Hi, our dealers keep asking for a pneumatic rodless cylinder that carries its load on its own guide. Their customers build small packing and assembly machines and don't want to buy a cylinder and a separate slide. I'd like the 25 mm bore size first, with 400 mm of stroke. Dealers will order other strokes too, so a new length mustn't mean new tooling. Count on about 2,000 a year. Works cost should stay under 150 euros.

It should push with 250 N at 6 bar and run on ordinary filtered air from 3 to 10 bar, between -20 and +80 °C. The table carries up to 40 kg, centred, and the guide must bear 400 N up, down or sideways. Top speed is 1.5 m/s with a light load. It has to stop itself at both ends, with nothing fitted outside, for 40 kg at 0.3 m/s and for 1 kg at 1.5 m/s. The space in the machines is 700 mm long, 100 wide and 90 high, table included and air fittings aside. Keep it under 4.2 kg, because one fitter holds it in place while bolting it down.

The machines already have two rows of holes, 447 mm apart. Each row has two holes 63.5 mm apart across the cylinder. Some customers bolt with M8 from below and others with M6 from above, so take both. Air comes in through G1/8 at each end, both on the same long side. The table needs eight M6 threads, at 90 and 50 mm along by 50 across, and two 6 mm dowel holes 68 apart on the centre line. Dealers do the repairs, so anything that wears should come out with ordinary hand tools.

---

**What the numbers ask for**

A 25 mm bore has 491 mm² of area. At 6 bar that gives 295 N, so seals and guide may use up 45 N before the 250 N is lost. At 10 bar the piston pushes with 491 N, and I size the load path for that.

The two stopping cases are close in energy. With a slider of about 1 kg, 41 kg at 0.3 m/s holds 1.8 J and 2 kg at 1.5 m/s holds 2.3 J.

**Getting the push out of the barrel**

A cylinder with a rod is out: 400 mm of body plus 400 mm of rod passes the 700 mm space. A magnetic coupling through a closed tube would need magnets that hold 491 N without slipping, and a non-magnetic tube that is a poor beam for the guide. I choose a slotted barrel. A thin neck on the piston passes through the slot, and two strips close it, the inner one against pressure and the outer one against dirt.

**One extrusion as cylinder, beam and rail bed**

The barrel is 6063-T6, with bore, slot, strip grooves, screw holes, rod seats and a dovetail foot in one section. A new stroke is then a new saw length, which serves both dealers and cost. A web closes the slot for extrusion and is slit out after sawing. The section is about 930 mm², so 552 mm weighs about 1.4 kg. In steel it would be about 4 kg, nearly the whole allowance.

The slot turns the barrel into an open C. At 10 bar, 25 N per mm of length bends the 7.7 mm floor under the bore with a lever of 16.4 mm. That is about 45 MPa, or 60 in the cushions' 13 bar; yield is about 170, and fatigue strength, for such pulsing of ±30 MPa, about 70.

**Closing the slot**

The slot is 3.6 mm wide. The inner strip is firm TPU round an aramid cord. It lies on ledges beside the slot, and its edges are extruded up to 0.25 mm a side wider than the groove, so they press on its flanks. As pressure spreads the slot, that squeeze is all that seals, so strip and groove flanks are each held to ±0.05 mm. At 10 bar in the cold, these tolerances take 0.10 mm of it, and the strip's shrinkage and the slot's spread about 0.11 mm. Edges 0.18 mm wider would fall 0.03 mm short there; these keep about 0.04 mm, before creep.

The piston parts the strips with an acetal ramp at each end of the neck. The inner strip is out of its groove within 57 mm of the slider's middle, and the piston seals sit beyond 60 mm, so the open stretch never sees pressure. This sets the piston's length of 136 mm. A sprung wiper then presses the outer strip home: 5 mm of compression at 1.9 N/mm gives 9.5 N.

**The piston and its neck**

Tube, neck and head are one 6063 extrusion, which avoids a joint in a neck only 2.8 mm thick. The neck is 60 mm long. The push leaves the head 32 mm above the bore axis, about 20 mm above the neck's root: 491 N × 20 mm on a section modulus of 1,680 mm³ is about 6 MPa. The same offset tips the piston with 16 N·m, which the acetal piston ends take on the bore, about 100 mm apart, with some 160 N each. The ramps are 3.2 mm wide, so they touch the slot's walls before the neck does.

**Shoes rather than balls**

A ball rail beside the barrel would fit the width, but a 27 mm block would sit about 38 mm off the line of thrust. That is 19 N·m of twist at 10 bar, plus a machined seat and a costly rail. Instead, two hardened 8 mm rods lie in the barrel's sides, 46 mm apart, and four acetal shoes embrace them. The carriage straddles everything, so the thrust stays on the centre line.

Each shoe is two wedges in a tapering channel. Set screws push them through a steel strip until they meet rod and wall, so one setting takes out side and vertical play. At 400 N up or down, each shoe carries 100 N on a projected 1.45 × 43 mm, or 1.6 MPa. At 0.3 m/s that is 0.48 MPa·m/s, which needs oil, so a felt between the shoes wipes it on the rod. 400 N sideways at the table, 56 mm above the rods, adds some 240 N a shoe by tipping, or 3.9 MPa, and its push puts 200 N on each of two shoes, or 1.5 MPa more.

**Passing on thrust and nothing else**

Piston and carriage follow separate guides, so a rigid joint would make them fight. A flat steel pin, 12 × 10 mm, hangs from a plug in the table into a cross slot in the piston's head. It is close along the stroke, with 0.1 mm of play, and free up, down and sideways.

**Stopping inside the caps**

On each cap a brass tube enters a lip seal in the piston's nose for the last 25 mm or so. The trapped air then leaves only past two needle screws. Taking up 2.5 J over 25 mm needs 100 N, and the driving air adds 295 N. On the 441 mm² round the tube that is about 9 bar, and about 13 bar when the supply is at 10. A nitrile bumper takes the last touch. Three turns open each needle fully, and a pressed-in ring keeps it from being screwed out.

Air also enters through the tube. At 1.5 m/s it flows through the 5 mm bore at 38 m/s. Both hoses stay still, and there are no cables.

**Caps and strip ends**

The caps are A356 gravity die castings, too solid for a pressure die. The ports share one long side, so the caps are handed, but the undrilled casting is symmetrical and one die serves both. Four M5 screws hold each cap, with 123 N of pressure load apiece at 10 bar.

The strips end in a broached window in the cap. A toothed anchor stands between them, a 4° wedge presses them on its teeth, and a snap cover keeps the wedge in.

**Processes at 2,000 a year**

The volume pays for extrusion dies for barrel, piston, carriage and strips, and for small moulds for the plastic pieces. Piston ends are moulded, then their seal grooves are turned so that no draft or parting line meets a seal. Tubes, needles and rings are turned brass. Mounting plates are sawn steel bar. Screws, spring pins, O-rings and cord are bought.

**Bolting down**

Two plates grip the dovetail foot and can slide to the 447 mm spacing. Each hole has an M8 thread that also lets an M6 screw through from above. The M6 head ends 0.8 mm under the passing carriage.

**Assembly and repair**

The rods go in first and the seat lips are rolled down on them. Then come the piston with the inner strip threaded through it, the outer strip, head covers, carriage, drive plug, caps and strip anchors. Shoes and needles are set last, before the leak test and the plates. For repair, the wedges push back out, the caps unscrew, and a 3 mm punch frees the piston ends.

**Against the brief**

- Space: met. 600 mm long, 90.5 wide over the lock screws, 79.8 high, in 700 × 100 × 90.
- Mass: met by estimate, 3.7 kg against 4.2, still to be weighed.
- Stroke and interfaces: met, with 400 mm, G1/8, M6 at 90 and 50 by 50 mm, dowels 68 apart, and M8 or M6 bolting at 447 by 63.5.
- 250 N at 6 bar: to be tested; 45 N is left for friction, and pressing the inner strip home takes its share of that. At a friction of 0.1, 40 kg on the table takes about 58 N, since the shoes' seats slope at some 45° and wedge on the rods. That is too much, so the shoes need a slicker acetal, filled with PTFE. The total must then be worked out, and the seals eased if it is over.
- 400 N on the guide and 1.5 m/s: to be tested for shoe wear. First the 5.4 MPa under side load must be checked against oiled acetal's limit; above it, longer shoes are needed. The short carriage has its shoes only 60 mm apart, so it suits centred loads.
- Stopping: to be tested. I estimate 2.5 J per cushion; beyond that, outside dampers are needed.
- 3 to 10 bar, -20 to +80 °C: to be tested. In the cold the inner strip shrinks and stiffens. With the tolerances and the slot's spread at 10 bar, that takes about 0.21 mm a side of the 0.25 mm of squeeze. So little is left that first articles need a cold leak test. Before that, the TPU's creep at +80 °C and the slot's spread at 13 bar must be worked out; beyond 0.04 mm the edges must be wider.
- Repair with hand tools: met for piston and cushion seals, strips and shoes; missed for the rods and the needles' O-rings. The rods are rolled in, so a worn rod means a new barrel, and the needles sit behind pressed-in rings. Before release the rods need a hold that hand tools can undo, tested at 400 N, and the needles a stop ring that hand tools can take out but turning the needle can't. Neither change is in the model yet: it still has the rolled-in rods and the pressed-in needle rings.
- Cost: not costed, and must be, against the 150 euros, before release. The shared extrusion, plain shoes and single cap casting serve it.

design.py (build123d, millimetres) builds the pieces and their assembly, and ends with product, the parts list, where each made piece names the folder of its shop programs. Its other words: bodies: what moves as one, the first standing still; joins: how the copies of a body hold; joints: a tree, each at 0 in the pose drawn; holds_by: the pair that keeps a setting, or hand, or load; flexible: thin and springy; stops: copies that meet at the end of a range; loops: pins that close a linkage; order: each copy with the way it comes from, and how far; show: about six seconds of the product at work; stands: false if it is held, hung or bolted down; mounted: what a wall, door or bench holds; along: threaded on before the wire is fixed; bends: pressed aside as the other moves; carries: the load of its use; yearly: how many are made in a year; spec: the ratings, loads, sizes and flows of such a product; drives: what moves each axis; tools: tool points with their payload; tolerances: datums, sizes and fits that matter, by piece. Part 1 of 2:

FILE: design.py
"""Rodless pneumatic cylinder with a slide guide: bore 25, stroke 400, short carriage.

Pieces of the cylinder are drawn about the bore's axis, with x along it. Those that ride
on the piston or the carriage count x from the middle of the slider.
"""

from math import cos, radians, sin, tan

from build123d import *


# ---------------------------------------------------------------- main sizes
BORE = 25
STROKE = 400
DEAD_LENGTH = 100  # cap face to the slider's middle at the end of the stroke
LENGTH = STROKE + 2 * DEAD_LENGTH
SLIDER_X = 404  # where the slider stands
BASE_Z = -22.8
TABLE_Z = 49
PLATE_T = 8
AXIS_HEIGHT = PLATE_T - BASE_Z
DRAFT = 1
LEAD = 0.5  # lead-in chamfers
TAP_DRILL = {3: 2.5, 4: 3.3, 5: 4.2, 6: 5, 8: 6.8}
PITCH = {3: 0.5, 4: 0.7, 5: 0.8, 6: 1, 8: 1.25}
CLEARANCE = {3: 3.4, 4: 4.5, 5: 5.5, 6: 6.6, 8: 9}

# ---------------------------------------------------------------- barrel and rods
CAP_L = 24
BARREL_L = LENGTH - 2 * CAP_L
TIE_SQUARE, TIE_MID_Z = 28, -2
TIES = [(s * TIE_SQUARE / 2, TIE_MID_Z + t * TIE_SQUARE / 2) for s in (1, -1) for t in (1, -1)]
TIE_THREAD = 14
EAR_R = 5
CREST_Z, SHOULDER_Z = 18.5, 17
FOOT_Y = 22  # where the dovetail's 45 degree flank would meet the base
ROD_D, ROD_Y, ROD_Z = 8, 23, -7
ROD_L, ROD_CHAMFER = BARREL_L - 0.6, 0.5
SEAT_Y = 24.2  # the lips of the rods' seats
SEAT_PLAY = 0.3  # round each rod, until the lips are rolled down on it
BARREL_HALF = [(7, CREST_Z, 1), (8.6, SHOULDER_Z, 1), (14, SHOULDER_Z, 0), (15.7, 8, 0), (17.5, 3.5, 3), (18.2, 0, 0.4),
               (23, 0, 0.4), (SEAT_Y, -1.5, 0.4), (SEAT_Y, -12.5, 0.4), (23, -14, 0.4), (17, -14, 0), (17, BASE_Z + FOOT_Y - 17, 0),
               (FOOT_Y, BASE_Z, 0.4), (7.5, BASE_Z, 0.4), (9.7, -19.2, 0.5), (9, -18.4, 0.5), (3, -20.2, 2)]
SLOT_W = 3.6
INNER_SEAT_Z, OUTER_SEAT_Z = 13.6, 17.7
INNER_GROOVE = [(4.8, 11, 0), (4.1, 14.9, 0.5), (2.7, 14.9, 0.5), (3.4, INNER_SEAT_Z, 0.2)]
OUTER_GROOVE = [(3.4, OUTER_SEAT_Z, 0.2), (2.7, 16.6, 0.4), (4.6, 16.6, 0.5)]

# ---------------------------------------------------------------- strips
STRIP_END = 2.5  # from the cap's outer face, so that a tail for pliers stands free behind the anchor
CORD_D, BEAD_R = 0.8, 0.8  # each strip is extruded round an aramid cord, which lies in a bead
OUTER_TOP_Z, OUTER_CORD_Z = 18.8, 18
INNER_LEG_Y, OUTER_LEG_Y = 3.9, 4  # the backs of the hooked legs, which have room to spring in their grooves
INNER_LIP = 0.32  # by which each edge of the inner strip would overlap its groove at z = 11; the hollow ends the edge higher, where it presses by 0.25
FLANK_BAND = 0.05  # plus or minus, on those edges and on the groove's flanks, so that they stay shut as pressure spreads the slot
INNER_HOLLOW_R = 17.5  # its underside as extruded: the groove's squeeze arches it until both edges lie flush with the bore
NECK_X = 30  # half the neck's length: both strips are fully out of their grooves here
INNER_SEATED_X, INNER_DROP = 57, 5.7
OUTER_SEATED_X, OUTER_LIFT = 60, 8.5

# ---------------------------------------------------------------- caps
CAP_W, CAP_TOP_Z = 40.5, 25.5
CAP_SHOULDER_Z, CAP_BOTTOM_Z = TIE_MID_Z + CAP_W / 2, TIE_MID_Z - CAP_W / 2
CAP_HALF = [(8, CAP_TOP_Z, 2), (13, CAP_SHOULDER_Z, 1.5), (CAP_W / 2, CAP_SHOULDER_Z, 6), (CAP_W / 2, CAP_BOTTOM_Z, 6)]
TIE_RECESS_R, TIE_RECESS_DEPTH = 4.9, 5
MOUTH_HALF, MOUTH_DEPTH = [(7.7, 23), (5.9, 10.4)], 2  # the recess that the anchor's cover closes
MOUTH_R = 1.6
WINDOW_W, WINDOW_TOP_Z = 11, 21.5  # broached, so that the strips' grip does not depend on the casting
NOTCH_X, NOTCH_W = 21, 9.6  # in the roof, for the cover's hooks
SPIGOT_D, SPIGOT_L = 24.8, 6
SPIGOT_X = CAP_L + SPIGOT_L
SPIGOT_GROOVE_D, SPIGOT_GROOVE_W, SPIGOT_GROOVE_X = 21.7, 2.65, 25.5  # for an O-ring 21.5 x 2
FACE_RING_D, FACE_BOSS_D, FACE_DIMPLE_D, FACE_RING_DEPTH = 15, 8.5, 3, 0.8
GALLERY_D, GALLERY_X = 6, 7
PORT_X, PORT_Z = 9.5, -3.5
PORT_D, PORT_PITCH, PORT_DRILL, PORT_THREAD, PORT_DEPTH = 9.728, 0.907, 8.8, 8, 18  # ISO 228 G1/8
PORT_FACE_D, PORT_FACE_DEPTH = 16.5, 1.3  # ISO 16030 asks 15; this takes a bonded seal or a 14 hexagon too
SIDE_NEEDLE_X, SIDE_NEEDLE_Z = 19.7, 2.2
END_NEEDLE_Y = -11
NEEDLE_BORE, NEEDLE_BORE_DEPTH, NEEDLE_BORE_LEAD, NEEDLE_TAP_DEPTH, NEEDLE_ROOM_DEPTH = 4.8, 7, 0.3, 12.8, 14.3
NEEDLE_THREAD, NEEDLE_PITCH, NEEDLE_DRILL, BLEED_D = 4, 0.5, 3.5, 2
FEED_D, FEED_X, FEED_Z = 3.2, 11.7, -1.8  # from the port to the end needle
BLEED_Y, BLEED_ANGLE = 8, 10  # where the cushion's air enters the spigot
NEEDLE_SUNK = 0.5
NEEDLE_NECK_D, NEEDLE_NECK_L = 3.6, 3  # the slotted end, which passes through the stop ring
NEEDLE_HEAD_D, NEEDLE_HEAD_L, NEEDLE_L = 4.7, 5.9, 15.5
NEEDLE_GROOVE_D, NEEDLE_GROOVE_W, NEEDLE_GROOVE_AT = 3.15, 1.5, 3.7  # for an O-ring 3 x 1
NEEDLE_THREAD_FROM, NEEDLE_THREAD_TO, NEEDLE_STEM_D, NEEDLE_CONE_FROM, NEEDLE_TIP_D = 7.4, 11.2, 2.6, 12, 1.2
RING_D, RING_BORE, RING_L, RING_TIGHT, RING_SEAT_DEPTH, RING_LEAD = 6, 3.8, 2, 0.04, 2.3, 0.5  # the needle's stop ring
NEEDLE_TAPER = (NEEDLE_STEM_D - NEEDLE_TIP_D) / (NEEDLE_L - NEEDLE_CONE_FROM)
NEEDLE_TO_SEAT = NEEDLE_ROOM_DEPTH - NEEDLE_SUNK - NEEDLE_CONE_FROM - (NEEDLE_STEM_D - BLEED_D) / NEEDLE_TAPER
# Three turns off its seat it is wide open and meets the stop ring, with its O-ring still in the bore and seven threads engaged.
NEEDLE_TO_RING = NEEDLE_SUNK + NEEDLE_NECK_L - RING_SEAT_DEPTH
NEEDLE_SLOT_W, NEEDLE_SLOT_DEPTH = 1.2, 1
BUMPER_D, BUMPER_T, BUMPER_SUNK = 13, 3, 1  # 90 Shore A
BUMPER_BORE = 7.5  # it is stretched over the cushion tube's barb
BARB_D, BARB_FROM, BARB_TO = 8.7, 1, 2
TUBE_D, TUBE_BORE, TUBE_L = 8, 5, 33  # gives the cushion its 25 mm
TUBE_LEAD, TUBE_LEAD_L = 0.7, 2  # opens the cushion seal
TUBE_SEAT_D, TUBE_SEAT_L, TUBE_TIGHT = 7, 7, 0.04

# ---------------------------------------------------------------- strip anchors
# The anchor stands still between the strips, against the barrel's end. The tails are drawn taut, and a wedge over the outer strip
# then sinks the anchor's teeth into both. A cover closes the window and keeps the wedge from backing out.
ANCHOR_X, ANCHOR_W, ANCHOR_PLAY = 11, 5.2, 0.2
ANCHOR_NOSE_X, ANCHOR_NOSE_Z = 31, 17  # its nose lies in the slot and backs the inner strip over the cap's O-ring
ANCHOR_WING_L, ANCHOR_WING_Z, ANCHOR_WING_T = 5, 15.1, 1
TOOTH_X, TOOTH_PITCH, TOOTH_L, TOOTH_H, TEETH = 12, 2.5, 0.9, 0.6, 4
ANCHOR_BITE = 0.35  # of the teeth, into each strip and its bead
WEDGE_X, WEDGE_W, WEDGE_ANGLE, WEDGE_PROUD = 10, 5.4, 4, 1.5  # it locks itself, and can be driven 4 further
LID_X, LID_PLAY = 0.3, 0.1  # the anchor's cover
FINGER_W, FINGER_T, FINGER_Z, HOOK_H = 1.6, 1.5, 21.4, 0.9
HOOK_PLAY = 0.5  # past the notch's face, which is left as cast

# ---------------------------------------------------------------- piston
PISTON_X = DEAD_LENGTH - SPIGOT_X - BUMPER_T + BUMPER_SUNK  # half its length
PISTON_TUBE_D, PISTON_TUBE_BORE, PISTON_TUBE_X, PISTON_FLAT_Z = 23.6, 21, 38, 10
PISTON_FLATS = 18.4  # in the tube: they clock the piston ends and give the cross pins a wall
NECK_W = 2.8
HEAD_W, HEAD_Z0, HEAD_Z1, HEAD_X = 33.6, 20.6, 34, 53
VOID_W, VOID_Z0, VOID_Z1 = 20.6, 24.5, 30.3
STRIP_WAY_W, STRIP_WAY_R = 10.4, 1.5  # its root is rounded, since the tube's open lips take the pitching load
DRIVE_SLOT_L, DRIVE_SLOT_W, DRIVE_SLOT_R, DRIVE_SLOT_LEAD = 19, 12.1, 3.2, 0.4
CROSS_PIN_D, CROSS_PIN_L, CROSS_PIN_X = 4, 22, 28.5  # a spring pin, sunk in the tube at both ends
CROSS_PIN_WALL, CROSS_PIN_SLOT, CROSS_PIN_LEAD = 0.8, 0.5, 0.75
CROSS_HOLE_Y, PUNCH_HOLE_D = 10.8, 3.1  # its hole ends in a shoulder, which passes a 3 mm pin punch
END_D, END_NOSE_D = 24.7, 23.5
END_PLUG_X, END_PLUG_PLAY, END_PLUG_WALL, END_PLUG_ROOF_Z = 23, 0.2, 2.2, 3.5  # a hollow spigot in the tube
END_PIN_HOLE = 4.3  # loose on the cross pin, so that the shoulder takes the thrust
CUSHION_HOLE_D, CUSHION_MOUTH_D = 8.4, 9.5  # 0.2 round the tube behind the cushion seal
CUSHION_HOLE_X, CUSHION_BOSS_X, CUSHION_BOSS_D = 35.5, 33.5, 11.4  # the tube clears the floor even with the bumper flat
END_RAMP = [(END_PLUG_X - 1, 6.6), (37.3, 6.6), (49.8, 11.8), (61, 12.8)]  # follows the inner strip's bend
END_RAMP_R, END_CROWN_R = 30, 10  # crowned more than the strip is hollow, so that its sealing edges run free
END_CORE_D, END_RIB_PITCH, END_RIB_T, END_CORES = 13.6, 6.4, 3.2, 3
END_WEB_T, END_WEB_SPAN = 2.4, 24.4
END_CHEEK_Y, END_CHEEK_T, END_CHEEK_CORES = 5.6, 2.6, 2  # a web each side of the strip's way, which cuts the upper web away
SEAL_GROOVE_D, SEAL_GROOVE_X, SEAL_GROOVE_W = 18, 60.5, 5
CUSHION_GROOVE_D, CUSHION_GROOVE_X, CUSHION_GROOVE_W = 12.6, 61.5, 3.5
LIP_SQUEEZE, LIP_TIP = 0.35, 0.3  # of each sealing lip
RAMP_T, RAMP_ARM_X, RAMP_ARM_T = 3.2, 23, 1.1  # wider than the neck, so it is the neck's wear bar too
PEG_D, PEG_TIGHT, PEG_L, PEG_Z = 2.5, 0.1, 6, 22.3
PEG_BARBS, PEG_ROOT_D = 3, 2.1
COVER_L, COVER_Z0, COVER_FLANGE_T, COVER_HOOD_W, COVER_SKIRT_T, COVER_NOSE_R = 12.5, 21.5, 4, 20, 1.9, 7
COVER_SCREW_Y, COVER_SCREW_Z, COVER_THREAD = 13.5, 27.5, 8
POCKET_X, POCKET_L, POCKET_W, POCKET_TOP_Z = 59.2, 8, 15.4, 31.2
WIPER_Z0, WIPER_Z1, WIPER_PROUD, WIPER_FIN_Z = 19.3, 20.7, 0.7, 29.5
SPRING_D, SPRING_WIRE, SPRING_FREE, SPRING_COILS = 5, 0.6, 15.5, 7  # 9 N, to snap the outer strip in
SPRING_L = POCKET_TOP_Z - WIPER_Z1
SPRING_PIN_D, SPRING_PIN_L = 3.5, 2

# ---------------------------------------------------------------- guide carriage
CARRIAGE_L, CARRIAGE_W, TABLE_W, WAIST_W = 106, 85, 75, 64
BEAM_Z, LEG_Z, LEG_INNER_Y = 35, -18, 25
RELIEF_W, RELIEF_Z = 38, TABLE_Z - 0.3
CHANNEL_Y, CHANNEL_H, CHANNEL_TAPER = 35.6, 13.6, 6  # a dovetail that narrows toward the rod
CHANNEL_MOUTH = CHANNEL_H - 2 * (CHANNEL_Y - LEG_INNER_Y) * tan(radians(CHANNEL_TAPER))
TABLE_SPANS, TABLE_SPAN_Y = (90, 50), 50  # eight M6 holes for the load
TABLE_HOLES = [(s * span / 2, t * TABLE_SPAN_Y / 2) for t in (1, -1) for span in TABLE_SPANS for s in (1, -1)]
TABLE_THREAD = 10
DOWEL_X, DOWEL_D, DOWEL_DEPTH = 34, 6, 6  # two holes that locate the load
LINE_Y, LINE_DEPTH = 30, 0.4  # fine grooves along the table: its middle, and one each side
STOP_HOLE_Z, STOP_THREAD = 42, 10
SHOE_X, SHOE_L, SET_SCREW_X = 30, 43, 13
OIL_D, OIL_Z = 3, -11.5
FELT_L, FELT_H, FELT_T, FELT_R = 2 * SHOE_X - SHOE_L, 11.4, 10, 1  # between the shoes: it takes oil from the hole and wipes it on the rod
# A shoe is two wedges between the rod and the channel's walls, tied only by a springy strap at each end. Pushed in, each wedge
# slides on the pressure strip until it meets both rod and wall, so one setting takes out side and vertical play.
SHOE_FACE, SHOE_BACK, SHOE_PLAY = 2.1, 12, 0.03  # face and back count from the rod's axis
SHOE_SLIT = [(2.2, 2.8, 0), (1.1, 5.5, 0), (1, 11, 0.6)]
SHOE_STRAP_W, SHOE_STRAP_PLAY = 4.2, 0.15  # a few newtons spread the wedges; the load passes from wall to rod beside the straps
SET_SCREW_L = 6
SHOE_WINDOW_D, SHOE_WINDOW_Z = 6, 4.8  # clears the lock screw's tip
STRIP_L, STRIP_W, STRIP_T = 38, 10, 5  # pressure strip; its lock screw is tightened to 2 N m
SHOE_BED = SHOE_BACK - STRIP_T
LOCK_SCREW_L = 14
RETAINER_SCREW_Y, RETAINER_THREAD = 38.9, 6
RETAINER_T, RETAINER_PAD_T, RETAINER_NOSE_T = 1.8, 2.8, 3.8
RETAINER_PLAY = 0.6  # round the rod, for the shoes' setting and wear
PLUG_D, PLUG_T, PLUG_PLAY, PLUG_EDGE = 50, 6, 0.08, 0.3
PLUG_Z = RELIEF_Z - PLUG_T
PLUG_PCD, PLUG_ANGLE = 40, 34
PLUG_SCREWS = [(s * PLUG_PCD / 2 * cos(radians(PLUG_ANGLE)), t * PLUG_PCD / 2 * sin(radians(PLUG_ANGLE))) for s in (1, -1) for t in (1, -1)]
PLUG_HEAD_D, PLUG_HEAD_DEPTH = 7.5, 4.2
HUB_D, HUB_Z, HUB_HOLE_D = 22, 35.2, 22.5
DRIVE_PIN_L, DRIVE_PIN_W, DRIVE_PIN_PLAY = 12, 10, 0.05  # a flat key, clocked by a slot across the plug's hub
DRIVE_PIN_Z0, DRIVE_PIN_Z1 = 29, 41.5

# ---------------------------------------------------------------- mounting plates
PLATE_L, PLATE_W = 50, 78.5
PLATE_XS = (79, 526)
PLATE_HOLE_Y, CLAMP_SCREW_X = 63.5 / 2, 15
CLAMP_SCREW_Y = 33  # their heads pass the guide rod on a straight driver
CLAMP_T, CLAMP_NOSE, CLAMP_RELIEF, CLAMP_HEEL = 4, 0.8, 0.35, 2.5  # its screws are tightened to 3 N m
CSK_D = 11.2  # takes an ISO 10642 M5 head
BOLT_ROOM_D, BOLT_SUNK = 11, 2  # an ISO 4762 M6 head ends flush with the clamp, 0.8 below the passing carriage

MIN_Z = (Align.CENTER, Align.CENTER, Align.MIN)
MAX_Z = (Align.CENTER, Align.CENTER, Align.MAX)


# ================================================================ sketches and holes
def outline(corners):
    """A flat face through corners (u, v, radius)."""
    with BuildSketch() as face:
        with BuildLine():
            FilletPolyline(*[c[:2] for c in corners], radius=[c[2] for c in corners], close=True)
        make_face()
    found = face.sketch.face()
    return found if found.normal_at().Z > 0 else -found


def symmetric(half):
    """The face of which half is the right side."""
    return outline([*half, *((-u, v, r) for u, v, r in reversed(half) if u)])


def across(x):
    """The plane across the bore at x; its u and v are y and z."""
    return Plane.YZ.offset(x)


def hole(at, along, *steps, point=None):
    """Cuts a stepped hole into the piece being built; steps are (diameter, depth), and point is the last drill's angle."""
    with Locations(Plane(at, z_dir=along)):
        for diameter, depth in steps:
            Cylinder(diameter / 2, depth, align=MIN_Z, mode=Mode.SUBTRACT)
        if point:
            with Locations((0, 0, depth)):
                Cone(diameter / 2, 0, diameter / 2 / tan(radians(point / 2)), align=MIN_Z, mode=Mode.SUBTRACT)


def tapped(size, depth):
    """The steps of a blind thread: the drill goes three pitches further than the tap."""
    return (size, depth), (TAP_DRILL[size], depth + 3 * PITCH[size])


def barrel_section(web=0, seat_play=0):
    """The extrusion has a web across the slot until it is slit, and play in the rods' seats until they are rolled."""
    with BuildSketch() as section:
        add(symmetric(BARREL_HALF))
        with Locations(*TIES):
            Circle(EAR_R)
            Circle(TAP_DRILL[5] / 2, mode=Mode.SUBTRACT)
        Circle(BORE / 2, mode=Mode.SUBTRACT)
        slot = [(SLOT_W / 2, INNER_SEAT_Z, 0.2), (SLOT_W / 2, OUTER_SEAT_Z, 0.2)]
        add(symmetric([*INNER_GROOVE, *slot, *OUTER_GROOVE, (OUTER_GROOVE[-1][0], CREST_Z + 1, 0)]), mode=Mode.SUBTRACT)
        with Locations((0, ROD_Z)), GridLocations(2 * ROD_Y + seat_play, 0, 2, 1):
            Circle((ROD_D + seat_play) / 2, mode=Mode.SUBTRACT)
        if web:
            with Locations((0, (INNER_SEAT_Z + OUTER_SEAT_Z) / 2)):
                Rectangle(SLOT_W + 0.2, web)
    return section.sketch.face()


def inner_strip_section():
    with BuildSketch() as section:
        (lip_y, lip_z, _), (top_y, top_z, _), *hook = INNER_GROOVE
        add(symmetric([(lip_y + INNER_LIP, lip_z, 0), (top_y + INNER_LIP, INNER_SEAT_Z, 0.2), (INNER_LEG_Y, INNER_SEAT_Z, 0.1), (INNER_LEG_Y, top_z, 0.3), *hook]))
        with Locations((0, INNER_SEAT_Z)):
            Circle(BEAD_R)
            Circle(CORD_D / 2, mode=Mode.SUBTRACT)
        with Locations((0, BORE / 2 - INNER_HOLLOW_R)):
            Circle(INNER_HOLLOW_R, mode=Mode.SUBTRACT)
    return section.sketch.face()


def outer_strip_section():
    with BuildSketch() as section:
        *hook, (edge_y, floor_z, _) = OUTER_GROOVE
        add(symmetric([*hook, (OUTER_LEG_Y, floor_z, 0.4), (OUTER_LEG_Y, OUTER_SEAT_Z, 0.2), (edge_y, OUTER_SEAT_Z, 0.2), (edge_y, CREST_Z + 0.05, 0), (0, OUTER_TOP_Z + 0.05, 30)]))
        with Locations(Pos(0, OUTER_CORD_Z) * Rot(0, 0, 180)):
            Circle(BEAD_R, arc_size=180, align=None)
            Circle(CORD_D / 2, mode=Mode.SUBTRACT)
    return section.sketch.face()


def cord_section(z):
    with BuildSketch() as section:
        with Locations((0, z)):
            Circle(CORD_D / 2)
    return section.sketch.face()


def flatted_circle(diameter, flats):
    """A circle with a flat on each side; the flats lean in from the middle, for draft."""
    with BuildSketch() as section:
        Circle(diameter / 2)
        lean = diameter * tan(radians(DRAFT))
        add(symmetric([(flats / 2 - lean, diameter, 0), (flats / 2, 0, 0), (flats / 2 - lean, -diameter, 0)]), mode=Mode.INTERSECT)
    return section.sketch.face()


def piston_section():
    with BuildSketch() as section:
        Circle(PISTON_TUBE_D / 2)
        add(symmetric([(4.5, PISTON_FLAT_Z + 0.5, 0), (NECK_W / 2, 12.4, 1.2), (NECK_W / 2, HEAD_Z0, 2.4), (HEAD_W / 2, HEAD_Z0, 0.8), (HEAD_W / 2, HEAD_Z1, 0.5)]))
        with Locations((0, (VOID_Z0 + VOID_Z1) / 2)):
            RectangleRounded(VOID_W, VOID_Z1 - VOID_Z0, 0.5, mode=Mode.SUBTRACT)
        add(flatted_circle(PISTON_TUBE_BORE, PISTON_FLATS), mode=Mode.SUBTRACT)
        with Locations((0, PISTON_FLAT_Z)):
            Rectangle(8, 0.8, align=(Align.CENTER, Align.MIN))
    return section.sketch.face()


def carriage_section(table_z=TABLE_Z):
    low, high = ROD_Z - CHANNEL_H / 2, ROD_Z + CHANNEL_H / 2
    line_z = TABLE_Z - LINE_DEPTH
    return symmetric([(0, RELIEF_Z - LINE_DEPTH, 0), (LINE_DEPTH, RELIEF_Z, 0), (RELIEF_W / 2 - 1, RELIEF_Z, 0), (RELIEF_W / 2, table_z, 0),
                      (LINE_Y - table_z + line_z, table_z, 0), (LINE_Y, line_z, 0), (LINE_Y + table_z - line_z, table_z, 0), (TABLE_W / 2, table_z, 1), (TABLE_W / 2, 43.5, 1.5),
                      (WAIST_W / 2, 37.5, 8), (WAIST_W / 2, 10.5, 6), (CARRIAGE_W / 2, 4.5, 1.5), (CARRIAGE_W / 2, LEG_Z, 3),
                      (LEG_INNER_Y, LEG_Z, 0.5), (LEG_INNER_Y, ROD_Z - CHANNEL_MOUTH / 2, 0.4), (CHANNEL_Y, low, 0.4),
                      (CHANNEL_Y, high, 0.4), (LEG_INNER_Y, ROD_Z + CHANNEL_MOUTH / 2, 0.4), (23.8, 1, 0.5), (23.5, 5, 5), (18.6, BEAM_Z, 1.5)])


def window_section():
    """The way for the strips through the cap; its floor is the inner strip's bed."""
    with BuildSketch() as section:
        add(symmetric([(WINDOW_W / 2, WINDOW_TOP_Z, 0.5), (WINDOW_W / 2, 0, 0)]))
        Circle(BORE / 2, mode=Mode.SUBTRACT)
        fillet(section.vertices().group_by(Axis.Y)[0], 0.3)
    return section.sketch.face()


def mouth_section(play=0):
    (top_y, top_z), (low_y, low_z) = MOUTH_HALF
    return symmetric([(top_y - play, top_z - play, MOUTH_R), (low_y - play, low_z + play, MOUTH_R)])


def wedge_fall(x):
    """How far the outer strip has fallen, under the wedge, at x from the cap's outer face."""
    return (CAP_L - x) * tan(radians(WEDGE_ANGLE))


def strip_path(level, seated_x, rise, slope=0):
    """A strip lies in its grooves, and swings out of them round the neck; in the caps its ends fall by slope."""
    stations = [(SLIDER_X - seated_x, level), (SLIDER_X - NECK_X, level + rise), (SLIDER_X + NECK_X, level + rise), (SLIDER_X + seated_x, level)]
    with BuildLine(Plane.XZ) as path:
        end_z = level - (CAP_L - STRIP_END) * tan(radians(slope))
        for end_x, face_x, station in ((STRIP_END, CAP_L, stations[0]), (LENGTH - STRIP_END, LENGTH - CAP_L, stations[3])):
            if slope:
                FilletPolyline((end_x, end_z), (face_x, level), station, radius=30)
            else:
                Line((end_x, end_z), station)
        Line(stations[1], stations[2])
        for a, b in (stations[:2], stations[2:]):
            middle = ((a[0] + b[0]) / 2, (a[1] + b[1]) / 2)
            TangentArc(a, middle, tangent=(1, 0))
            TangentArc(b, middle, tangent=(-1, 0))
    return Wire(path.edges().sort_by(Axis.X))


def inner_path():
    return strip_path(INNER_SEAT_Z, INNER_SEATED_X, -INNER_DROP)


def outer_path():
    return strip_path(OUTER_SEAT_Z, OUTER_SEATED_X, OUTER_LIFT, WEDGE_ANGLE)


def laid(section, path, level):
    """A section swept along a path, which runs through it at that level."""
    with BuildPart() as length:
        sweep(Plane(path @ 0, x_dir=(0, 1, 0), z_dir=path % 0) * Pos(0, -level) * section, path)
    return length.part


def flared(width):
    """The section of a moulded ring groove, from its floor outward."""
    flare = BORE / 2 * tan(radians(2 * DRAFT))
    return outline([(0, 0, 0), (width, 0, 0), (width + flare, BORE / 2, 0), (-flare, BORE / 2, 0)])


def nose_plan(start, end):
    """The rounded plan that a head cover and its wiper share."""
    return outline([(start, -HEAD_W / 2, 0), (end, -HEAD_W / 2, COVER_NOSE_R), (end, HEAD_W / 2, COVER_NOSE_R), (start, HEAD_W / 2, 0)])


# ================================================================ the fixed cylinder
def make_barrel(seat_play=0):
    with BuildPart() as barrel:
        extrude(across(0) * barrel_section(seat_play=seat_play), BARREL_L)
        for x, way in ((0, 1), (BARREL_L, -1)):
            for y, z in TIES:
                hole((x, y, z), (way, 0, 0), (5, TIE_THREAD))
            with Locations(Plane((x, 0, 0), z_dir=(way, 0, 0))):  # lead-in for the seals
                Cone(BORE / 2 + LEAD, BORE / 2 - LEAD, 2 * LEAD, align=MIN_Z, mode=Mode.SUBTRACT)
    return barrel.part


def make_guide_rod():
    with BuildPart() as rod:
        Cylinder(ROD_D / 2, ROD_L, align=MIN_Z)
        chamfer(rod.edges().filter_by(GeomType.CIRCLE), ROD_CHAMFER)
    return rod.part


def cap_blank(face_x=CAP_L):
    """The cap's cast outside, from its outer face to face_x."""
    with BuildPart() as cap:
        extrude(across(CAP_L) * symmetric(CAP_HALF), -CAP_L, taper=DRAFT)
        if face_x > CAP_L:
            extrude(across(CAP_L) * symmetric(CAP_HALF), face_x - CAP_L, taper=-DRAFT)
        for y, z in TIES:  # recesses for the screw heads, open to the corners
            sy, sz = (1 if y > 0 else -1), (1 if z > 0 else -1)
            near_y, near_z, far_y, far_z = y - sy * TIE_RECESS_R, z - sz * TIE_RECESS_R, y + sy * 16, z + sz * 16
            recess = outline([(near_y, near_z, TIE_RECESS_R), (far_y, near_z, 0), (far_y, far_z, 0), (near_y, far_z, 0)])
            extrude(across(TIE_RECESS_DEPTH) * recess, -TIE_RECESS_DEPTH, taper=-2 * DRAFT, mode=Mode.SUBTRACT)
        with BuildSketch(Plane.XY):  # ring and dimple that mark the place of a rear port
            for inner, outer in ((FACE_BOSS_D / 2, FACE_RING_D / 2), (0, FACE_DIMPLE_D / 2)):
                Polygon((0, inner), (FACE_RING_DEPTH, inner and inner + 0.3), (FACE_RING_DEPTH, outer - 0.3), (0, outer), align=None)
        revolve(axis=Axis.X, mode=Mode.SUBTRACT)
    return cap.part


def roof_notch(face_x=CAP_L):
    """The room that the notch takes out of the window's roof."""
    with BuildPart() as notch:
        extrude(across(NOTCH_X) * symmetric([(NOTCH_W / 2, CAP_TOP_Z + 1, 0), (NOTCH_W / 2, CREST_Z, 0)]), face_x - NOTCH_X, taper=-DRAFT)
    return notch.part


SIDE_NEEDLE = ((SIDE_NEEDLE_X, CAP_W / 2, SIDE_NEEDLE_Z), (0, -1, 0))
END_NEEDLE = ((0, END_NEEDLE_Y, 0), (1, 0, 0))
SEAT_DEPTH = 19  # of the needles' seat holes
# Drillings of the left cap as (mouth, direction, diameter, depth): chamber, needle, gallery and port are joined
AIRWAYS = [((FEED_X, CAP_W / 2 - PORT_DEPTH, FEED_Z), (0, -1, 0), FEED_D, CAP_W / 2 - PORT_DEPTH - END_NEEDLE_Y + 0.5),
           ((SPIGOT_X, BLEED_Y, SIDE_NEEDLE_Z), (-1, 0, 0), BLEED_D, SPIGOT_X - SIDE_NEEDLE_X),
           ((SPIGOT_X, -BLEED_Y, 0), (-cos(radians(BLEED_ANGLE)), -sin(radians(BLEED_ANGLE)), 0), BLEED_D, 13.5)]


def make_left_cap():
    with BuildPart() as cap:
        add(cap_blank())
        extrude(across(0) * window_section(), CAP_L, mode=Mode.SUBTRACT)
        extrude(across(0) * mouth_section(), MOUTH_DEPTH, mode=Mode.SUBTRACT)
        add(roof_notch(), mode=Mode.SUBTRACT)
        with BuildSketch(Plane.XY):  # spigot with its O-ring groove and lead-in
            r, groove_r, groove_end = SPIGOT_D / 2, SPIGOT_GROOVE_D / 2, SPIGOT_GROOVE_X + SPIGOT_GROOVE_W
            Polygon((CAP_L, 0), (SPIGOT_X, 0), (SPIGOT_X, r - LEAD), (SPIGOT_X - LEAD, r), (groove_end, r), (groove_end, groove_r),
                    (SPIGOT_GROOVE_X, groove_r), (SPIGOT_GROOVE_X, r), (CAP_L, r), align=None)
        revolve(axis=Axis.X)
        hole((SPIGOT_X, 0, 0), (-1, 0, 0), (BUMPER_D, BUMPER_SUNK), (TUBE_SEAT_D, BUMPER_SUNK + TUBE_SEAT_L + 0.5), (GALLERY_D, SPIGOT_X - GALLERY_X), point=140)
        for y, z in TIES:
            hole((0, y, z), (1, 0, 0), (CLEARANCE[5], CAP_L))
        hole((PORT_X, CAP_W / 2, PORT_Z), (0, -1, 0), (PORT_FACE_D, PORT_FACE_DEPTH), (PORT_D, PORT_FACE_DEPTH + PORT_THREAD), (PORT_DRILL, PORT_DEPTH), point=140)
        for at, along in (SIDE_NEEDLE, END_NEEDLE):
            hole(at, along, (RING_D, RING_SEAT_DEPTH), (NEEDLE_BORE, NEEDLE_BORE_DEPTH), (NEEDLE_THREAD, NEEDLE_TAP_DEPTH), (NEEDLE_DRILL, NEEDLE_ROOM_DEPTH),
                 (BLEED_D, SEAT_DEPTH), point=140)
            with Locations(Plane(at, z_dir=along).offset(RING_SEAT_DEPTH)):  # lead-in for the needle's O-ring
                Cone(NEEDLE_BORE / 2 + NEEDLE_BORE_LEAD, NEEDLE_BORE / 2 - NEEDLE_BORE_LEAD, 2 * NEEDLE_BORE_LEAD, align=MIN_Z, mode=Mode.SUBTRACT)
        for at, along, diameter, depth in AIRWAYS:
            hole(Vector(at) - Vector(along) * 0.3, along, (diameter, depth + 0.3), point=118)
    return cap.part


def make_right_cap():
    with BuildPart() as cap:
        add(make_left_cap())
        mirror(about=Plane.YZ, mode=Mode.REPLACE)
    return cap.part


def make_cushion_tube():
    shank, r = (TUBE_SEAT_D + TUBE_TIGHT) / 2, TUBE_D / 2
    with BuildPart() as tube:
        with BuildSketch(Plane.XZ):
            Polygon((TUBE_BORE / 2, -TUBE_SEAT_L), (shank - 0.3, -TUBE_SEAT_L), (shank, -TUBE_SEAT_L + 0.8), (shank, 0), (r, 0),
                    (r, BARB_FROM), (BARB_D / 2, BARB_FROM), (r, BARB_TO), (r, TUBE_L - TUBE_LEAD_L), (r - TUBE_LEAD, TUBE_L), (TUBE_BORE / 2, TUBE_L), align=None)
        revolve(axis=Axis.Z)
    return tube.part


def make_cushion_needle():
    """Its slotted face is at z = 0 and its tip points to -z."""
    head, neck, thread, stem = NEEDLE_HEAD_D / 2, NEEDLE_GROOVE_D / 2, NEEDLE_THREAD / 2, NEEDLE_STEM_D / 2
    groove_end = NEEDLE_GROOVE_AT + NEEDLE_GROOVE_W
    with BuildPart() as needle:
        with BuildSketch(Plane.XZ):
            Polygon(*[(r, -depth) for r, depth in (
                (0, 0), (0, NEEDLE_L), (NEEDLE_TIP_D / 2, NEEDLE_L), (stem, NEEDLE_CONE_FROM), (stem, NEEDLE_THREAD_TO), (thread - 0.4, NEEDLE_THREAD_TO),
                (thread, NEEDLE_THREAD_TO - 0.4), (thread, NEEDLE_THREAD_FROM), (neck, NEEDLE_THREAD_FROM), (neck, NEEDLE_HEAD_L), (head, NEEDLE_HEAD_L),
                (head, groove_end), (neck, groove_end), (neck, NEEDLE_GROOVE_AT), (head, NEEDLE_GROOVE_AT), (head, NEEDLE_NECK_L),
                (NEEDLE_NECK_D / 2, NEEDLE_NECK_L), (NEEDLE_NECK_D / 2, 0))], align=None)
        revolve(axis=Axis.Z)
        Box(2 * NEEDLE_HEAD_D, NEEDLE_SLOT_W, NEEDLE_SLOT_DEPTH, align=MAX_Z, mode=Mode.SUBTRACT)
    return needle.part


def make_needle_ring():
    """Pressed in over the needle, so that it cannot be screwed out; its chamfered end leads, at z = 0."""
    with BuildPart() as ring:
        Cylinder((RING_D + RING_TIGHT) / 2, RING_L, align=MIN_Z)
        chamfer(ring.edges().filter_by(GeomType.CIRCLE).sort_by(Axis.Z)[0], RING_LEAD)
        Hole(RING_BORE / 2)
    return ring.part


def make_bumper():
    with BuildPart() as bumper:
        Cylinder(BUMPER_D / 2, BUMPER_T, align=MIN_Z)
        Hole(BUMPER_BORE / 2)
    return bumper.part


def make_strip_anchor():
    """A toothed bar between the strips. The teeth's steep sides face outward, against the strips' pull."""
    clear, teeth_x = TOOTH_H - ANCHOR_BITE, [TOOTH_X + k * TOOTH_PITCH for k in range(TEETH)]
    low, high, fall = INNER_SEAT_Z + clear, OUTER_SEAT_Z - clear, radians(WEDGE_ANGLE)
    inner_bead = across(0) * Pos(0, INNER_SEAT_Z)
    outer_bead = Plane((CAP_L, 0, OUTER_CORD_Z), z_dir=(cos(fall), 0, sin(fall))).offset(-CAP_L)
    with BuildPart() as teeth:
        with BuildSketch(Plane.XZ):
            for x in teeth_x:
                top = high - wedge_fall(x)
                Polygon((x, low - TOOTH_H), (x + 0.2, low - TOOTH_H), (x + TOOTH_L, low), (x + TOOTH_L, top), (x + 0.2, top + TOOTH_H), (x, top + TOOTH_H), align=None)
        extrude(amount=ANCHOR_W / 2, both=True)
        with Locations(inner_bead * Pos(0, -ANCHOR_BITE), Pos(0, 0, ANCHOR_BITE) * outer_bead.location):
            Cylinder(BEAD_R, CAP_L, align=MIN_Z, mode=Mode.SUBTRACT)
    with BuildPart() as anchor:
        with BuildSketch(Plane.XZ):
            Polygon((ANCHOR_X, low), (CAP_L, low), (CAP_L, high), (ANCHOR_X, high - wedge_fall(ANCHOR_X)), align=None)
        extrude(amount=ANCHOR_W / 2, both=True)
        with BuildSketch(Plane.XZ):  # the nose
            Polygon((CAP_L, INNER_SEAT_Z), (ANCHOR_NOSE_X - 1, INNER_SEAT_Z), (ANCHOR_NOSE_X, INNER_SEAT_Z + 1), (ANCHOR_NOSE_X, ANCHOR_NOSE_Z - 1),
                    (ANCHOR_NOSE_X - 1, ANCHOR_NOSE_Z), (CAP_L, ANCHOR_NOSE_Z), align=None)
        extrude(amount=(SLOT_W - ANCHOR_PLAY) / 2, both=True)
        with Locations((CAP_L, 0, ANCHOR_WING_Z)):  # wings, which bear on the barrel's end
            Box(ANCHOR_WING_L, WINDOW_W - 2 * ANCHOR_PLAY, ANCHOR_WING_T, align=(Align.MAX, Align.CENTER, Align.MIN))
        with Locations(inner_bead):
            Cylinder(BEAD_R, ANCHOR_NOSE_X, align=MIN_Z, mode=Mode.SUBTRACT)
        with Locations(outer_bead):
            Cylinder(BEAD_R, CAP_L + 1, align=MIN_Z, mode=Mode.SUBTRACT)
        add(teeth.part)
    return anchor.part


def make_anchor_wedge():
    """Its smooth sole slides on the outer strip's back. Its tip stands out over the barrel, where it is pushed back out."""
    tip = CAP_L + WEDGE_PROUD
    with BuildPart() as wedge:
        side = outline([(WEDGE_X, WINDOW_TOP_Z, 0), (WEDGE_X, OUTER_TOP_Z - wedge_fall(WEDGE_X), 0.3), (CAP_L - 1, OUTER_TOP_Z - wedge_fall(CAP_L - 1), 5),
                        (tip, OUTER_TOP_Z + 1, 0.3), (tip, WINDOW_TOP_Z, 0.5)])
        extrude(Plane.XZ * side, WEDGE_W / 2, both=True)
    return wedge.part


def make_anchor_cover():
    """A post on its back stands behind the wedge, and two fingers beside the wedge hook into the notch of the cap's roof."""
    (_, top_z), (_, low_z) = MOUTH_HALF
    lean, catch = tan(radians(0.6 * DRAFT)), NOTCH_X + HOOK_PLAY
    up, down, under = (top_z - FINGER_Z) * lean, (FINGER_Z - low_z) * lean, FINGER_Z - FINGER_T
    with BuildPart() as cover:
        with BuildSketch(Plane.XZ):
            Polygon((LID_X + down, low_z), (MOUTH_DEPTH - down, low_z), (MOUTH_DEPTH, FINGER_Z), (MOUTH_DEPTH - up, top_z), (LID_X + up, top_z), (LID_X, FINGER_Z), align=None)
        extrude(amount=CAP_W / 2, both=True)
        extrude(across(0) * mouth_section(LID_PLAY), MOUTH_DEPTH, mode=Mode.INTERSECT)
        with Locations((MOUTH_DEPTH / 2, 0, under)):
            Box(WEDGE_X - MOUTH_DEPTH / 2, NOTCH_W - 2 * ANCHOR_PLAY, FINGER_T, align=(Align.MIN, Align.CENTER, Align.MIN))
        finger = outline([(WEDGE_X, under, 0), (CAP_L, under, 0.3), (CAP_L, FINGER_Z - 0.3, 0), (catch + 0.5, FINGER_Z + HOOK_H, 0), (catch, FINGER_Z + HOOK_H, 0),
                          (catch, FINGER_Z, 0), (WEDGE_X, FINGER_Z, 0)])
        for side in (1, -1):
            extrude(Plane.XZ.offset(side * (NOTCH_W / 2 - ANCHOR_PLAY - FINGER_W / 2)) * finger, FINGER_W / 2, both=True)
    return cover.part


def make_inner_strip():
    """Drawn as fitted: it dips through the piston's tube, and the dip travels with the piston."""
    return laid(inner_strip_section(), inner_path(), INNER_SEAT_Z)


def make_outer_strip():
    """Drawn as fitted: it rises through the piston's head, and the rise travels with the piston."""
    return laid(outer_strip_section(), outer_path(), OUTER_SEAT_Z)


def make_inner_cord():
    return laid(cord_section(INNER_SEAT_Z), inner_path(), INNER_SEAT_Z)


def make_outer_cord():
    return laid(cord_section(OUTER_CORD_Z), outer_path(), OUTER_SEAT_Z)


def make_mounting_plate():
    with BuildPart() as plate:
        Box(PLATE_L, PLATE_W, PLATE_T, align=MAX_Z)
        with GridLocations(2 * CLAMP_SCREW_X, 2 * CLAMP_SCREW_Y, 2, 2):
            Hole(5 / 2)
        with GridLocations(0, 2 * PLATE_HOLE_Y, 1, 2):  # takes M8 from below, or passes M6 from above
            CounterBoreHole(8 / 2, BOLT_ROOM_D / 2, BOLT_SUNK)
    return plate.part


def make_dovetail_clamp():
    """It stands on its heel, so that the screws draw its nose down on the barrel's foot."""
    nose_y, edge = FOOT_Y - CLAMP_T + CLAMP_NOSE, PLATE_W / 2
    with BuildPart() as clamp:
        with BuildSketch(Plane.YZ):
            Polygon((FOOT_Y - CLAMP_RELIEF, CLAMP_RELIEF), (edge - CLAMP_HEEL, CLAMP_RELIEF), (edge - CLAMP_HEEL, 0), (edge, 0), (edge, CLAMP_T),
                    (nose_y, CLAMP_T), (nose_y, CLAMP_T - CLAMP_NOSE), align=None)
        extrude(amount=PLATE_L / 2, both=True)
        with Locations((CLAMP_SCREW_X, CLAMP_SCREW_Y, CLAMP_T), (-CLAMP_SCREW_X, CLAMP_SCREW_Y, CLAMP_T)):
            CounterSinkHole(CLEARANCE[5] / 2, CSK_D / 2, counter_sink_angle=90)
        with Locations((0, PLATE_HOLE_Y, CLAMP_T)):
            Hole(BOLT_ROOM_D / 2)
    return clamp.part


# ================================================================ the piston
def make_piston_body():
    with BuildPart() as body:
        extrude(across(-HEAD_X) * piston_section(), 2 * HEAD_X)
        for way in (1, -1):
            with BuildSketch(Plane.XY.offset(PISTON_FLAT_Z - 3)):
                with Locations((way * (NECK_X + HEAD_X / 2), 0)):
                    RectangleRounded(HEAD_X, STRIP_WAY_W, STRIP_WAY_R)
            extrude(amount=VOID_Z0 - PISTON_FLAT_Z + 6, mode=Mode.SUBTRACT)
            hole((way * PISTON_TUBE_X, 0, 0), (way, 0, 0), (PISTON_TUBE_D + 4, HEAD_X))
            hole((way * NECK_X, 0, PEG_Z), (-way, 0, 0), (PEG_D, PEG_L + 1.5))
            hole((way * CROSS_PIN_X, -BORE / 2, 0), (0, 1, 0), (CROSS_PIN_D, BORE / 2 + CROSS_HOLE_Y), point=118)
            hole((way * CROSS_PIN_X, 0, 0), (0, 1, 0), (PUNCH_HOLE_D, BORE / 2))
            for side in (1, -1):
                hole((way * HEAD_X, side * COVER_SCREW_Y, COVER_SCREW_Z), (-way, 0, 0), *tapped(3, COVER_THREAD))
        with BuildSketch(Plane.XY.offset(HEAD_Z1)):
            RectangleRounded(DRIVE_SLOT_W, DRIVE_SLOT_L, DRIVE_SLOT_R)
        extrude(amount=VOID_Z1 - HEAD_Z1 - 0.5, mode=Mode.SUBTRACT)
        chamfer(body.faces().sort_by(Axis.Z)[-1].inner_wires()[0].edges(), DRIVE_SLOT_LEAD)
    return body.part


def end_pocket():
    """The hollow of the piston end's spigot, round the boss that closes the cushion hole."""
    with BuildPart() as pocket:
        with BuildSketch(across(END_PLUG_X)) as section:
            less = END_PLUG_PLAY + 2 * END_PLUG_WALL
            Circle((PISTON_TUBE_BORE - less) / 2)
            with Locations((0, END_PLUG_ROOF_Z)):
                Rectangle(PISTON_FLATS - less, BORE, align=(Align.CENTER, Align.MAX), mode=Mode.INTERSECT)
        extrude(amount=PISTON_TUBE_X - END_PLUG_X, taper=0.6 * DRAFT)
        with Locations(across(CUSHION_BOSS_X)):
            Cone(CUSHION_BOSS_D / 2 - 0.3, CUSHION_BOSS_D / 2, PISTON_TUBE_X - CUSHION_BOSS_X, align=MIN_Z, mode=Mode.SUBTRACT)
    return pocket.part


def end_ramp():
    """The way that lifts the inner strip into its grooves; the crown of its floor bears on the strip's middle."""
    level, flare = END_RAMP[0][1], BORE * tan(radians(2 * DRAFT))
    with BuildSketch() as section:
        add(symmetric([(STRIP_WAY_W / 2 + flare, BORE, 0), (STRIP_WAY_W / 2, 0, 0)]))
        with Locations((0, level - END_CROWN_R)):
            Circle(END_CROWN_R, mode=Mode.SUBTRACT)
        with Locations((0, level + BORE / 2)):
            Rectangle(BORE, BORE, align=(Align.CENTER, Align.MIN), mode=Mode.SUBTRACT)
    with BuildLine(Plane.XZ) as path:
        FilletPolyline(*END_RAMP, radius=END_RAMP_R)
    return laid(section.sketch.face(), Wire(path.edges().sort_by(Axis.X)), level)


def piston_end_blank():
    """The piston end as moulded: its seal groove and cushion hole have stock, and the inner groove and the cross hole are missing."""
    r = END_D / 2
    with BuildPart() as end:
        with BuildSketch(Plane.XY):
            nose = END_NOSE_D / 2
            Polygon((PISTON_TUBE_X, 0), (PISTON_X, 0), (PISTON_X, nose - 0.8), (PISTON_X - 0.8, nose), (SEAL_GROOVE_X + 2, nose), (SEAL_GROOVE_X + 2, r),
                    (PISTON_TUBE_X, r), align=None)
            with Locations((SEAL_GROOVE_X + 0.3, SEAL_GROOVE_D / 2 + 0.3)):
                add(flared(SEAL_GROOVE_W - 0.6), mode=Mode.SUBTRACT)
            for k in range(END_CORES):  # grease grooves, which also keep the walls even
                with Locations((PISTON_TUBE_X + END_RIB_T + k * END_RIB_PITCH, END_CORE_D / 2)):
                    add(flared(END_RIB_PITCH - END_RIB_T), mode=Mode.SUBTRACT)
        revolve(axis=Axis.X)
        with BuildSketch(across(PISTON_TUBE_X + END_RIB_T / 2)):  # four webs take the thrust across the grooves to the tube's wall
            Rectangle(END_WEB_SPAN, END_WEB_T)
            add(symmetric([(END_WEB_T / 2 - 0.25, END_WEB_SPAN / 2, 0), (END_WEB_T / 2, 0, 0), (END_WEB_T / 2 - 0.25, -END_WEB_SPAN / 2, 0)]))
        extrude(amount=END_CORES * END_RIB_PITCH)
        with BuildSketch(across(PISTON_TUBE_X + END_RIB_T / 2)):  # the cheeks stand behind the tube's open lips
            inner, outer, lean = END_CHEEK_Y, END_CHEEK_Y + END_CHEEK_T, r * tan(radians(DRAFT))
            add(outline([(inner, 0, 0), (outer, 0, 0), (outer - lean, r, 0), (inner + lean, r, 0)]))
            mirror(about=Plane.YZ)
            Circle(END_WEB_SPAN / 2, mode=Mode.INTERSECT)
        extrude(amount=END_CHEEK_CORES * END_RIB_PITCH)
        extrude(across(PISTON_TUBE_X) * flatted_circle(PISTON_TUBE_BORE - END_PLUG_PLAY, PISTON_FLATS - END_PLUG_PLAY), END_PLUG_X - PISTON_TUBE_X)
        chamfer(end.faces().sort_by(Axis.X)[0].edges(), LEAD)
        add(end_pocket(), mode=Mode.SUBTRACT)
        add(end_ramp(), mode=Mode.SUBTRACT)
        with Locations(Plane((PISTON_X, 0, 0), z_dir=(-1, 0, 0))):
            depth, mouth = PISTON_X - CUSHION_HOLE_X - 0.3, CUSHION_HOLE_D / 2 - 0.1
            Cone(mouth, mouth - depth * tan(radians(0.6)), depth, align=MIN_Z, mode=Mode.SUBTRACT)
    return end.part


def make_piston_end():
    with BuildPart() as end:
        add(piston_end_blank())
        with BuildSketch(Plane.XY):
            with Locations((SEAL_GROOVE_X, SEAL_GROOVE_D / 2)):
                Rectangle(SEAL_GROOVE_W, BORE, align=Align.MIN)
        revolve(axis=Axis.X, mode=Mode.SUBTRACT)
        hole((PISTON_X, 0, 0), (-1, 0, 0), (CUSHION_MOUTH_D, PISTON_X - CUSHION_GROOVE_X - CUSHION_GROOVE_W), (CUSHION_HOLE_D, PISTON_X - CUSHION_HOLE_X))
        hole((CUSHION_GROOVE_X, 0, 0), (1, 0, 0), (CUSHION_GROOVE_D, CUSHION_GROOVE_W))
        hole((CROSS_PIN_X, -BORE / 2, 0), (0, 1, 0), (END_PIN_HOLE, BORE))
    return end.part


def u_cup(inner, outer, width):
    """Half section of a double-lip seal between two radii: its back is at z = 0 and its lips point to +z."""
    middle, lip, root = (inner + outer) / 2, (outer - inner) / 4 + 0.2, 0.4 * width
    near, far = inner - LIP_SQUEEZE, outer + LIP_SQUEEZE
    corners = [(inner + 0.1, 0), (outer - 0.3, 0), (outer - 0.3, root), (far, width - LIP_TIP), (far - LIP_TIP, width), (far - lip, width),
               (middle + 0.2, 0.45 * width), (middle - 0.3, 0.45 * width), (near + lip, width), (near + LIP_TIP, width), (near, width - LIP_TIP), (inner + 0.1, root)]
    return outline([(*corner, 0) for corner in corners])

def make_piston_seal():
    with BuildPart() as seal:
        revolve(Plane.XZ * u_cup(SEAL_GROOVE_D / 2, BORE / 2, SEAL_GROOVE_W - 0.4), Axis.Z)
    return seal.part


def make_cushion_seal():
    with BuildPart() as seal:
        revolve(Plane.XZ * u_cup(TUBE_D / 2, CUSHION_GROOVE_D / 2, CUSHION_GROOVE_W - 0.3), Axis.Z)
    return seal.part


def make_strip_ramp():
    """A blade ahead of the neck that parts the two strips; their pull holds it against the neck."""
    top, bottom = VOID_Z0 + RAMP_ARM_T, PISTON_FLAT_Z - RAMP_ARM_T
    with BuildPart() as ramp:
        blade = outline([(RAMP_ARM_X, top, 0.4), (RAMP_ARM_X, VOID_Z0, 0.3), (NECK_X, VOID_Z0, 0), (NECK_X, PISTON_FLAT_Z, 0), (RAMP_ARM_X, PISTON_FLAT_Z, 0.3),
                         (RAMP_ARM_X, bottom, 0.4), (37, bottom, 32), (53.6, 16, 1.5), (37.8, top, 27.5)])
        extrude(Plane.XZ * blade, RAMP_T / 2, both=True)
        pitch = PEG_L / PEG_BARBS
        with Locations(*[Plane((NECK_X - k * pitch, 0, PEG_Z), z_dir=(-1, 0, 0)) for k in range(PEG_BARBS)]):  # the barbed peg
            Cylinder((PEG_D + PEG_TIGHT) / 2, pitch / 2, align=MIN_Z)
            with Locations((0, 0, pitch / 2)):
                Cone((PEG_D + PEG_TIGHT) / 2, PEG_ROOT_D / 2, pitch / 2, align=MIN_Z)
    return ramp.part


def make_head_cover():
    front, skirt_z = HEAD_X + COVER_L, COVER_Z0 + COVER_SKIRT_T
    with BuildPart() as cover:
        extrude(across(HEAD_X) * symmetric([(HEAD_W / 2, COVER_Z0, 0.3), (HEAD_W / 2, HEAD_Z1, 1)]), COVER_L, taper=DRAFT)
        extrude(nose_plan(HEAD_X, front), HEAD_Z1, mode=Mode.INTERSECT)
        with BuildSketch(Plane.XZ):  # the nose slopes down
            Polygon((front - 4, HEAD_Z1), (front, HEAD_Z1 - 2.5), (front, HEAD_Z1), align=None)
        extrude(amount=HEAD_W, both=True, mode=Mode.SUBTRACT)
        for side in (1, -1):
            notch = outline([(side * COVER_HOOD_W / 2, skirt_z, 2.5), (side * HEAD_W, skirt_z, 0), (side * HEAD_W, HEAD_Z1 + 2, 0), (side * COVER_HOOD_W / 2, HEAD_Z1 + 2, 0)])
            extrude(across(HEAD_X + COVER_FLANGE_T) * notch, COVER_L, taper=-DRAFT, mode=Mode.SUBTRACT)
            hole((HEAD_X, side * COVER_SCREW_Y, COVER_SCREW_Z), (1, 0, 0), (CLEARANCE[3], COVER_FLANGE_T))
        with BuildSketch(across(HEAD_X)):  # pilot in the head's hollow
            with Locations((0, (VOID_Z0 + VOID_Z1) / 2)):
                RectangleRounded(VOID_W - 0.3, VOID_Z1 - VOID_Z0 - 0.3, 1)
        extrude(amount=-1.2, taper=10)
        with BuildSketch(Plane.XY.offset(POCKET_TOP_Z)):  # guides the wiper
            with Locations((POCKET_X, 0)):
                RectangleRounded(POCKET_L, POCKET_W, 0.8)
        extrude(amount=COVER_Z0 - POCKET_TOP_Z, taper=-DRAFT / 2, mode=Mode.SUBTRACT)
        with Locations((POCKET_X, 0, POCKET_TOP_Z)):
            Cone(SPRING_PIN_D / 2 - 0.3, SPRING_PIN_D / 2, SPRING_PIN_L, align=MAX_Z)
    return cover.part


def make_wiper():
    """It wipes the outer strip and presses it into its grooves; its wings sweep chips off the barrel's shoulders."""
    front = HEAD_X + COVER_L + WIPER_PROUD
    with BuildPart() as wiper:
        lip = symmetric([(7.6, OUTER_TOP_Z, 0), (8.7, WIPER_Z1 - 3, 0), (HEAD_W / 2, WIPER_Z1 - 3, 0), (HEAD_W / 2, WIPER_Z0, 0)])
        extrude(across(OUTER_SEATED_X + 1) * lip, COVER_L)
        with Locations((HEAD_X, 0, WIPER_Z0)):
            Box(2 * COVER_L, HEAD_W, WIPER_Z1 - WIPER_Z0, align=(Align.MIN, Align.CENTER, Align.MIN))
        extrude(nose_plan(POCKET_X - POCKET_L / 2, front), WIPER_Z1, mode=Mode.INTERSECT)
        with BuildSketch(Plane.XY.offset(WIPER_Z1)):
            with Locations((POCKET_X, POCKET_W / 2 - 1.1), (POCKET_X, 1.1 - POCKET_W / 2)):
                RectangleRounded(POCKET_L - 0.2, 2, 0.8)
        extrude(amount=WIPER_FIN_Z - WIPER_Z1, taper=DRAFT / 2)
        with Locations((POCKET_X, 0, WIPER_Z1)):
            Cone(SPRING_PIN_D / 2, SPRING_PIN_D / 2 - 0.3, SPRING_PIN_L, align=MIN_Z)
    return wiper.part


def make_wiper_spring():
    with BuildPart() as spring:
        Cylinder(SPRING_D / 2, SPRING_L, align=MIN_Z)
        Hole(SPRING_D / 2 - SPRING_WIRE)
    return spring.part


# ================================================================ the guide carriage
def make_carriage():
    with BuildPart() as carriage:
        extrude(across(-CARRIAGE_L / 2) * carriage_section(), CARRIAGE_L)
        down = (0, 0, -1)
        hole((0, 0, TABLE_Z), down, (PLUG_D, TABLE_Z - PLUG_Z), (HUB_HOLE_D, TABLE_Z - BEAM_Z))
        with Locations((0, 0, RELIEF_Z - LEAD)):
            Cone(PLUG_D / 2, PLUG_D / 2 + 2 * LEAD, 2 * LEAD, align=MIN_Z, mode=Mode.SUBTRACT)
        for x, y in PLUG_SCREWS:
            hole((x, y, PLUG_Z), down, (4, PLUG_Z - BEAM_Z))
        for x, y in TABLE_HOLES:
            hole((x, y, TABLE_Z), down, *tapped(6, TABLE_THREAD))
        wall = CARRIAGE_W / 2 - CHANNEL_Y
        for way in (1, -1):
            hole((way * DOWEL_X, 0, TABLE_Z), down, (DOWEL_D, DOWEL_DEPTH), (DOWEL_D - 0.2, DOWEL_DEPTH + 1), point=140)
            hole((way * CARRIAGE_L / 2, 0, STOP_HOLE_Z), (-way, 0, 0), *tapped(5, STOP_THREAD))
            hole((0, way * CARRIAGE_W / 2, OIL_Z), (0, -way, 0), (OIL_D, wall))
            for side in (1, -1):
                hole((way * CARRIAGE_L / 2, side * RETAINER_SCREW_Y, ROD_Z), (-way, 0, 0), (3, RETAINER_THREAD), (TAP_DRILL[3], RETAINER_THREAD + 2 * PITCH[3]))
                for offset, diameter in ((-SET_SCREW_X, 4), (0, CLEARANCE[5]), (SET_SCREW_X, 4)):
                    hole((way * SHOE_X + offset, side * CARRIAGE_W / 2, ROD_Z), (0, -side, 0), (diameter, wall))
    return carriage.part


def make_slide_shoe():
    """Drawn about its rod, with z pointing away from the barrel."""
    face, bed = (CHANNEL_MOUTH / 2 + (z + ROD_Y - LEG_INNER_Y) * tan(radians(CHANNEL_TAPER)) for z in (SHOE_FACE, SHOE_BED))
    strap_l = (SHOE_L - STRIP_L) / 2 - SHOE_STRAP_PLAY
    with BuildPart() as shoe:
        with BuildSketch(Plane.XY.offset(SHOE_BED)):
            RectangleRounded(SHOE_L, 2 * bed, 0.8)
        with BuildSketch(Plane.XY.offset(SHOE_FACE)):
            RectangleRounded(SHOE_L - 0.2, 2 * face, 0.8)
        loft()
        with BuildSketch(Plane.XY.offset(SHOE_BED)):  # the straps, which also hold it on the pressure strip's ends
            with GridLocations(SHOE_L - strap_l, 0, 2, 1):
                Rectangle(strap_l, SHOE_STRAP_W)
        extrude(amount=STRIP_T, taper=0.6 * DRAFT)
        with BuildSketch(Plane.YZ):  # the seat on the rod, and the slit
            Circle(ROD_D / 2 + SHOE_PLAY)
            add(symmetric(SHOE_SLIT))
        extrude(amount=SHOE_L, both=True, mode=Mode.SUBTRACT)
        hole((0, 0, SHOE_BED), (0, 0, -1), (SHOE_WINDOW_D, SHOE_BED - SHOE_WINDOW_Z))
    return shoe.part


def make_oil_felt():
    with BuildPart() as felt:
        with BuildSketch():
            RectangleRounded(FELT_L, FELT_H, FELT_R)
        extrude(amount=FELT_T)
    return felt.part


def make_pressure_strip():
    with BuildPart() as strip:
        Box(STRIP_L, STRIP_W, STRIP_T, align=MAX_Z)
        Hole(5 / 2)
    return strip.part
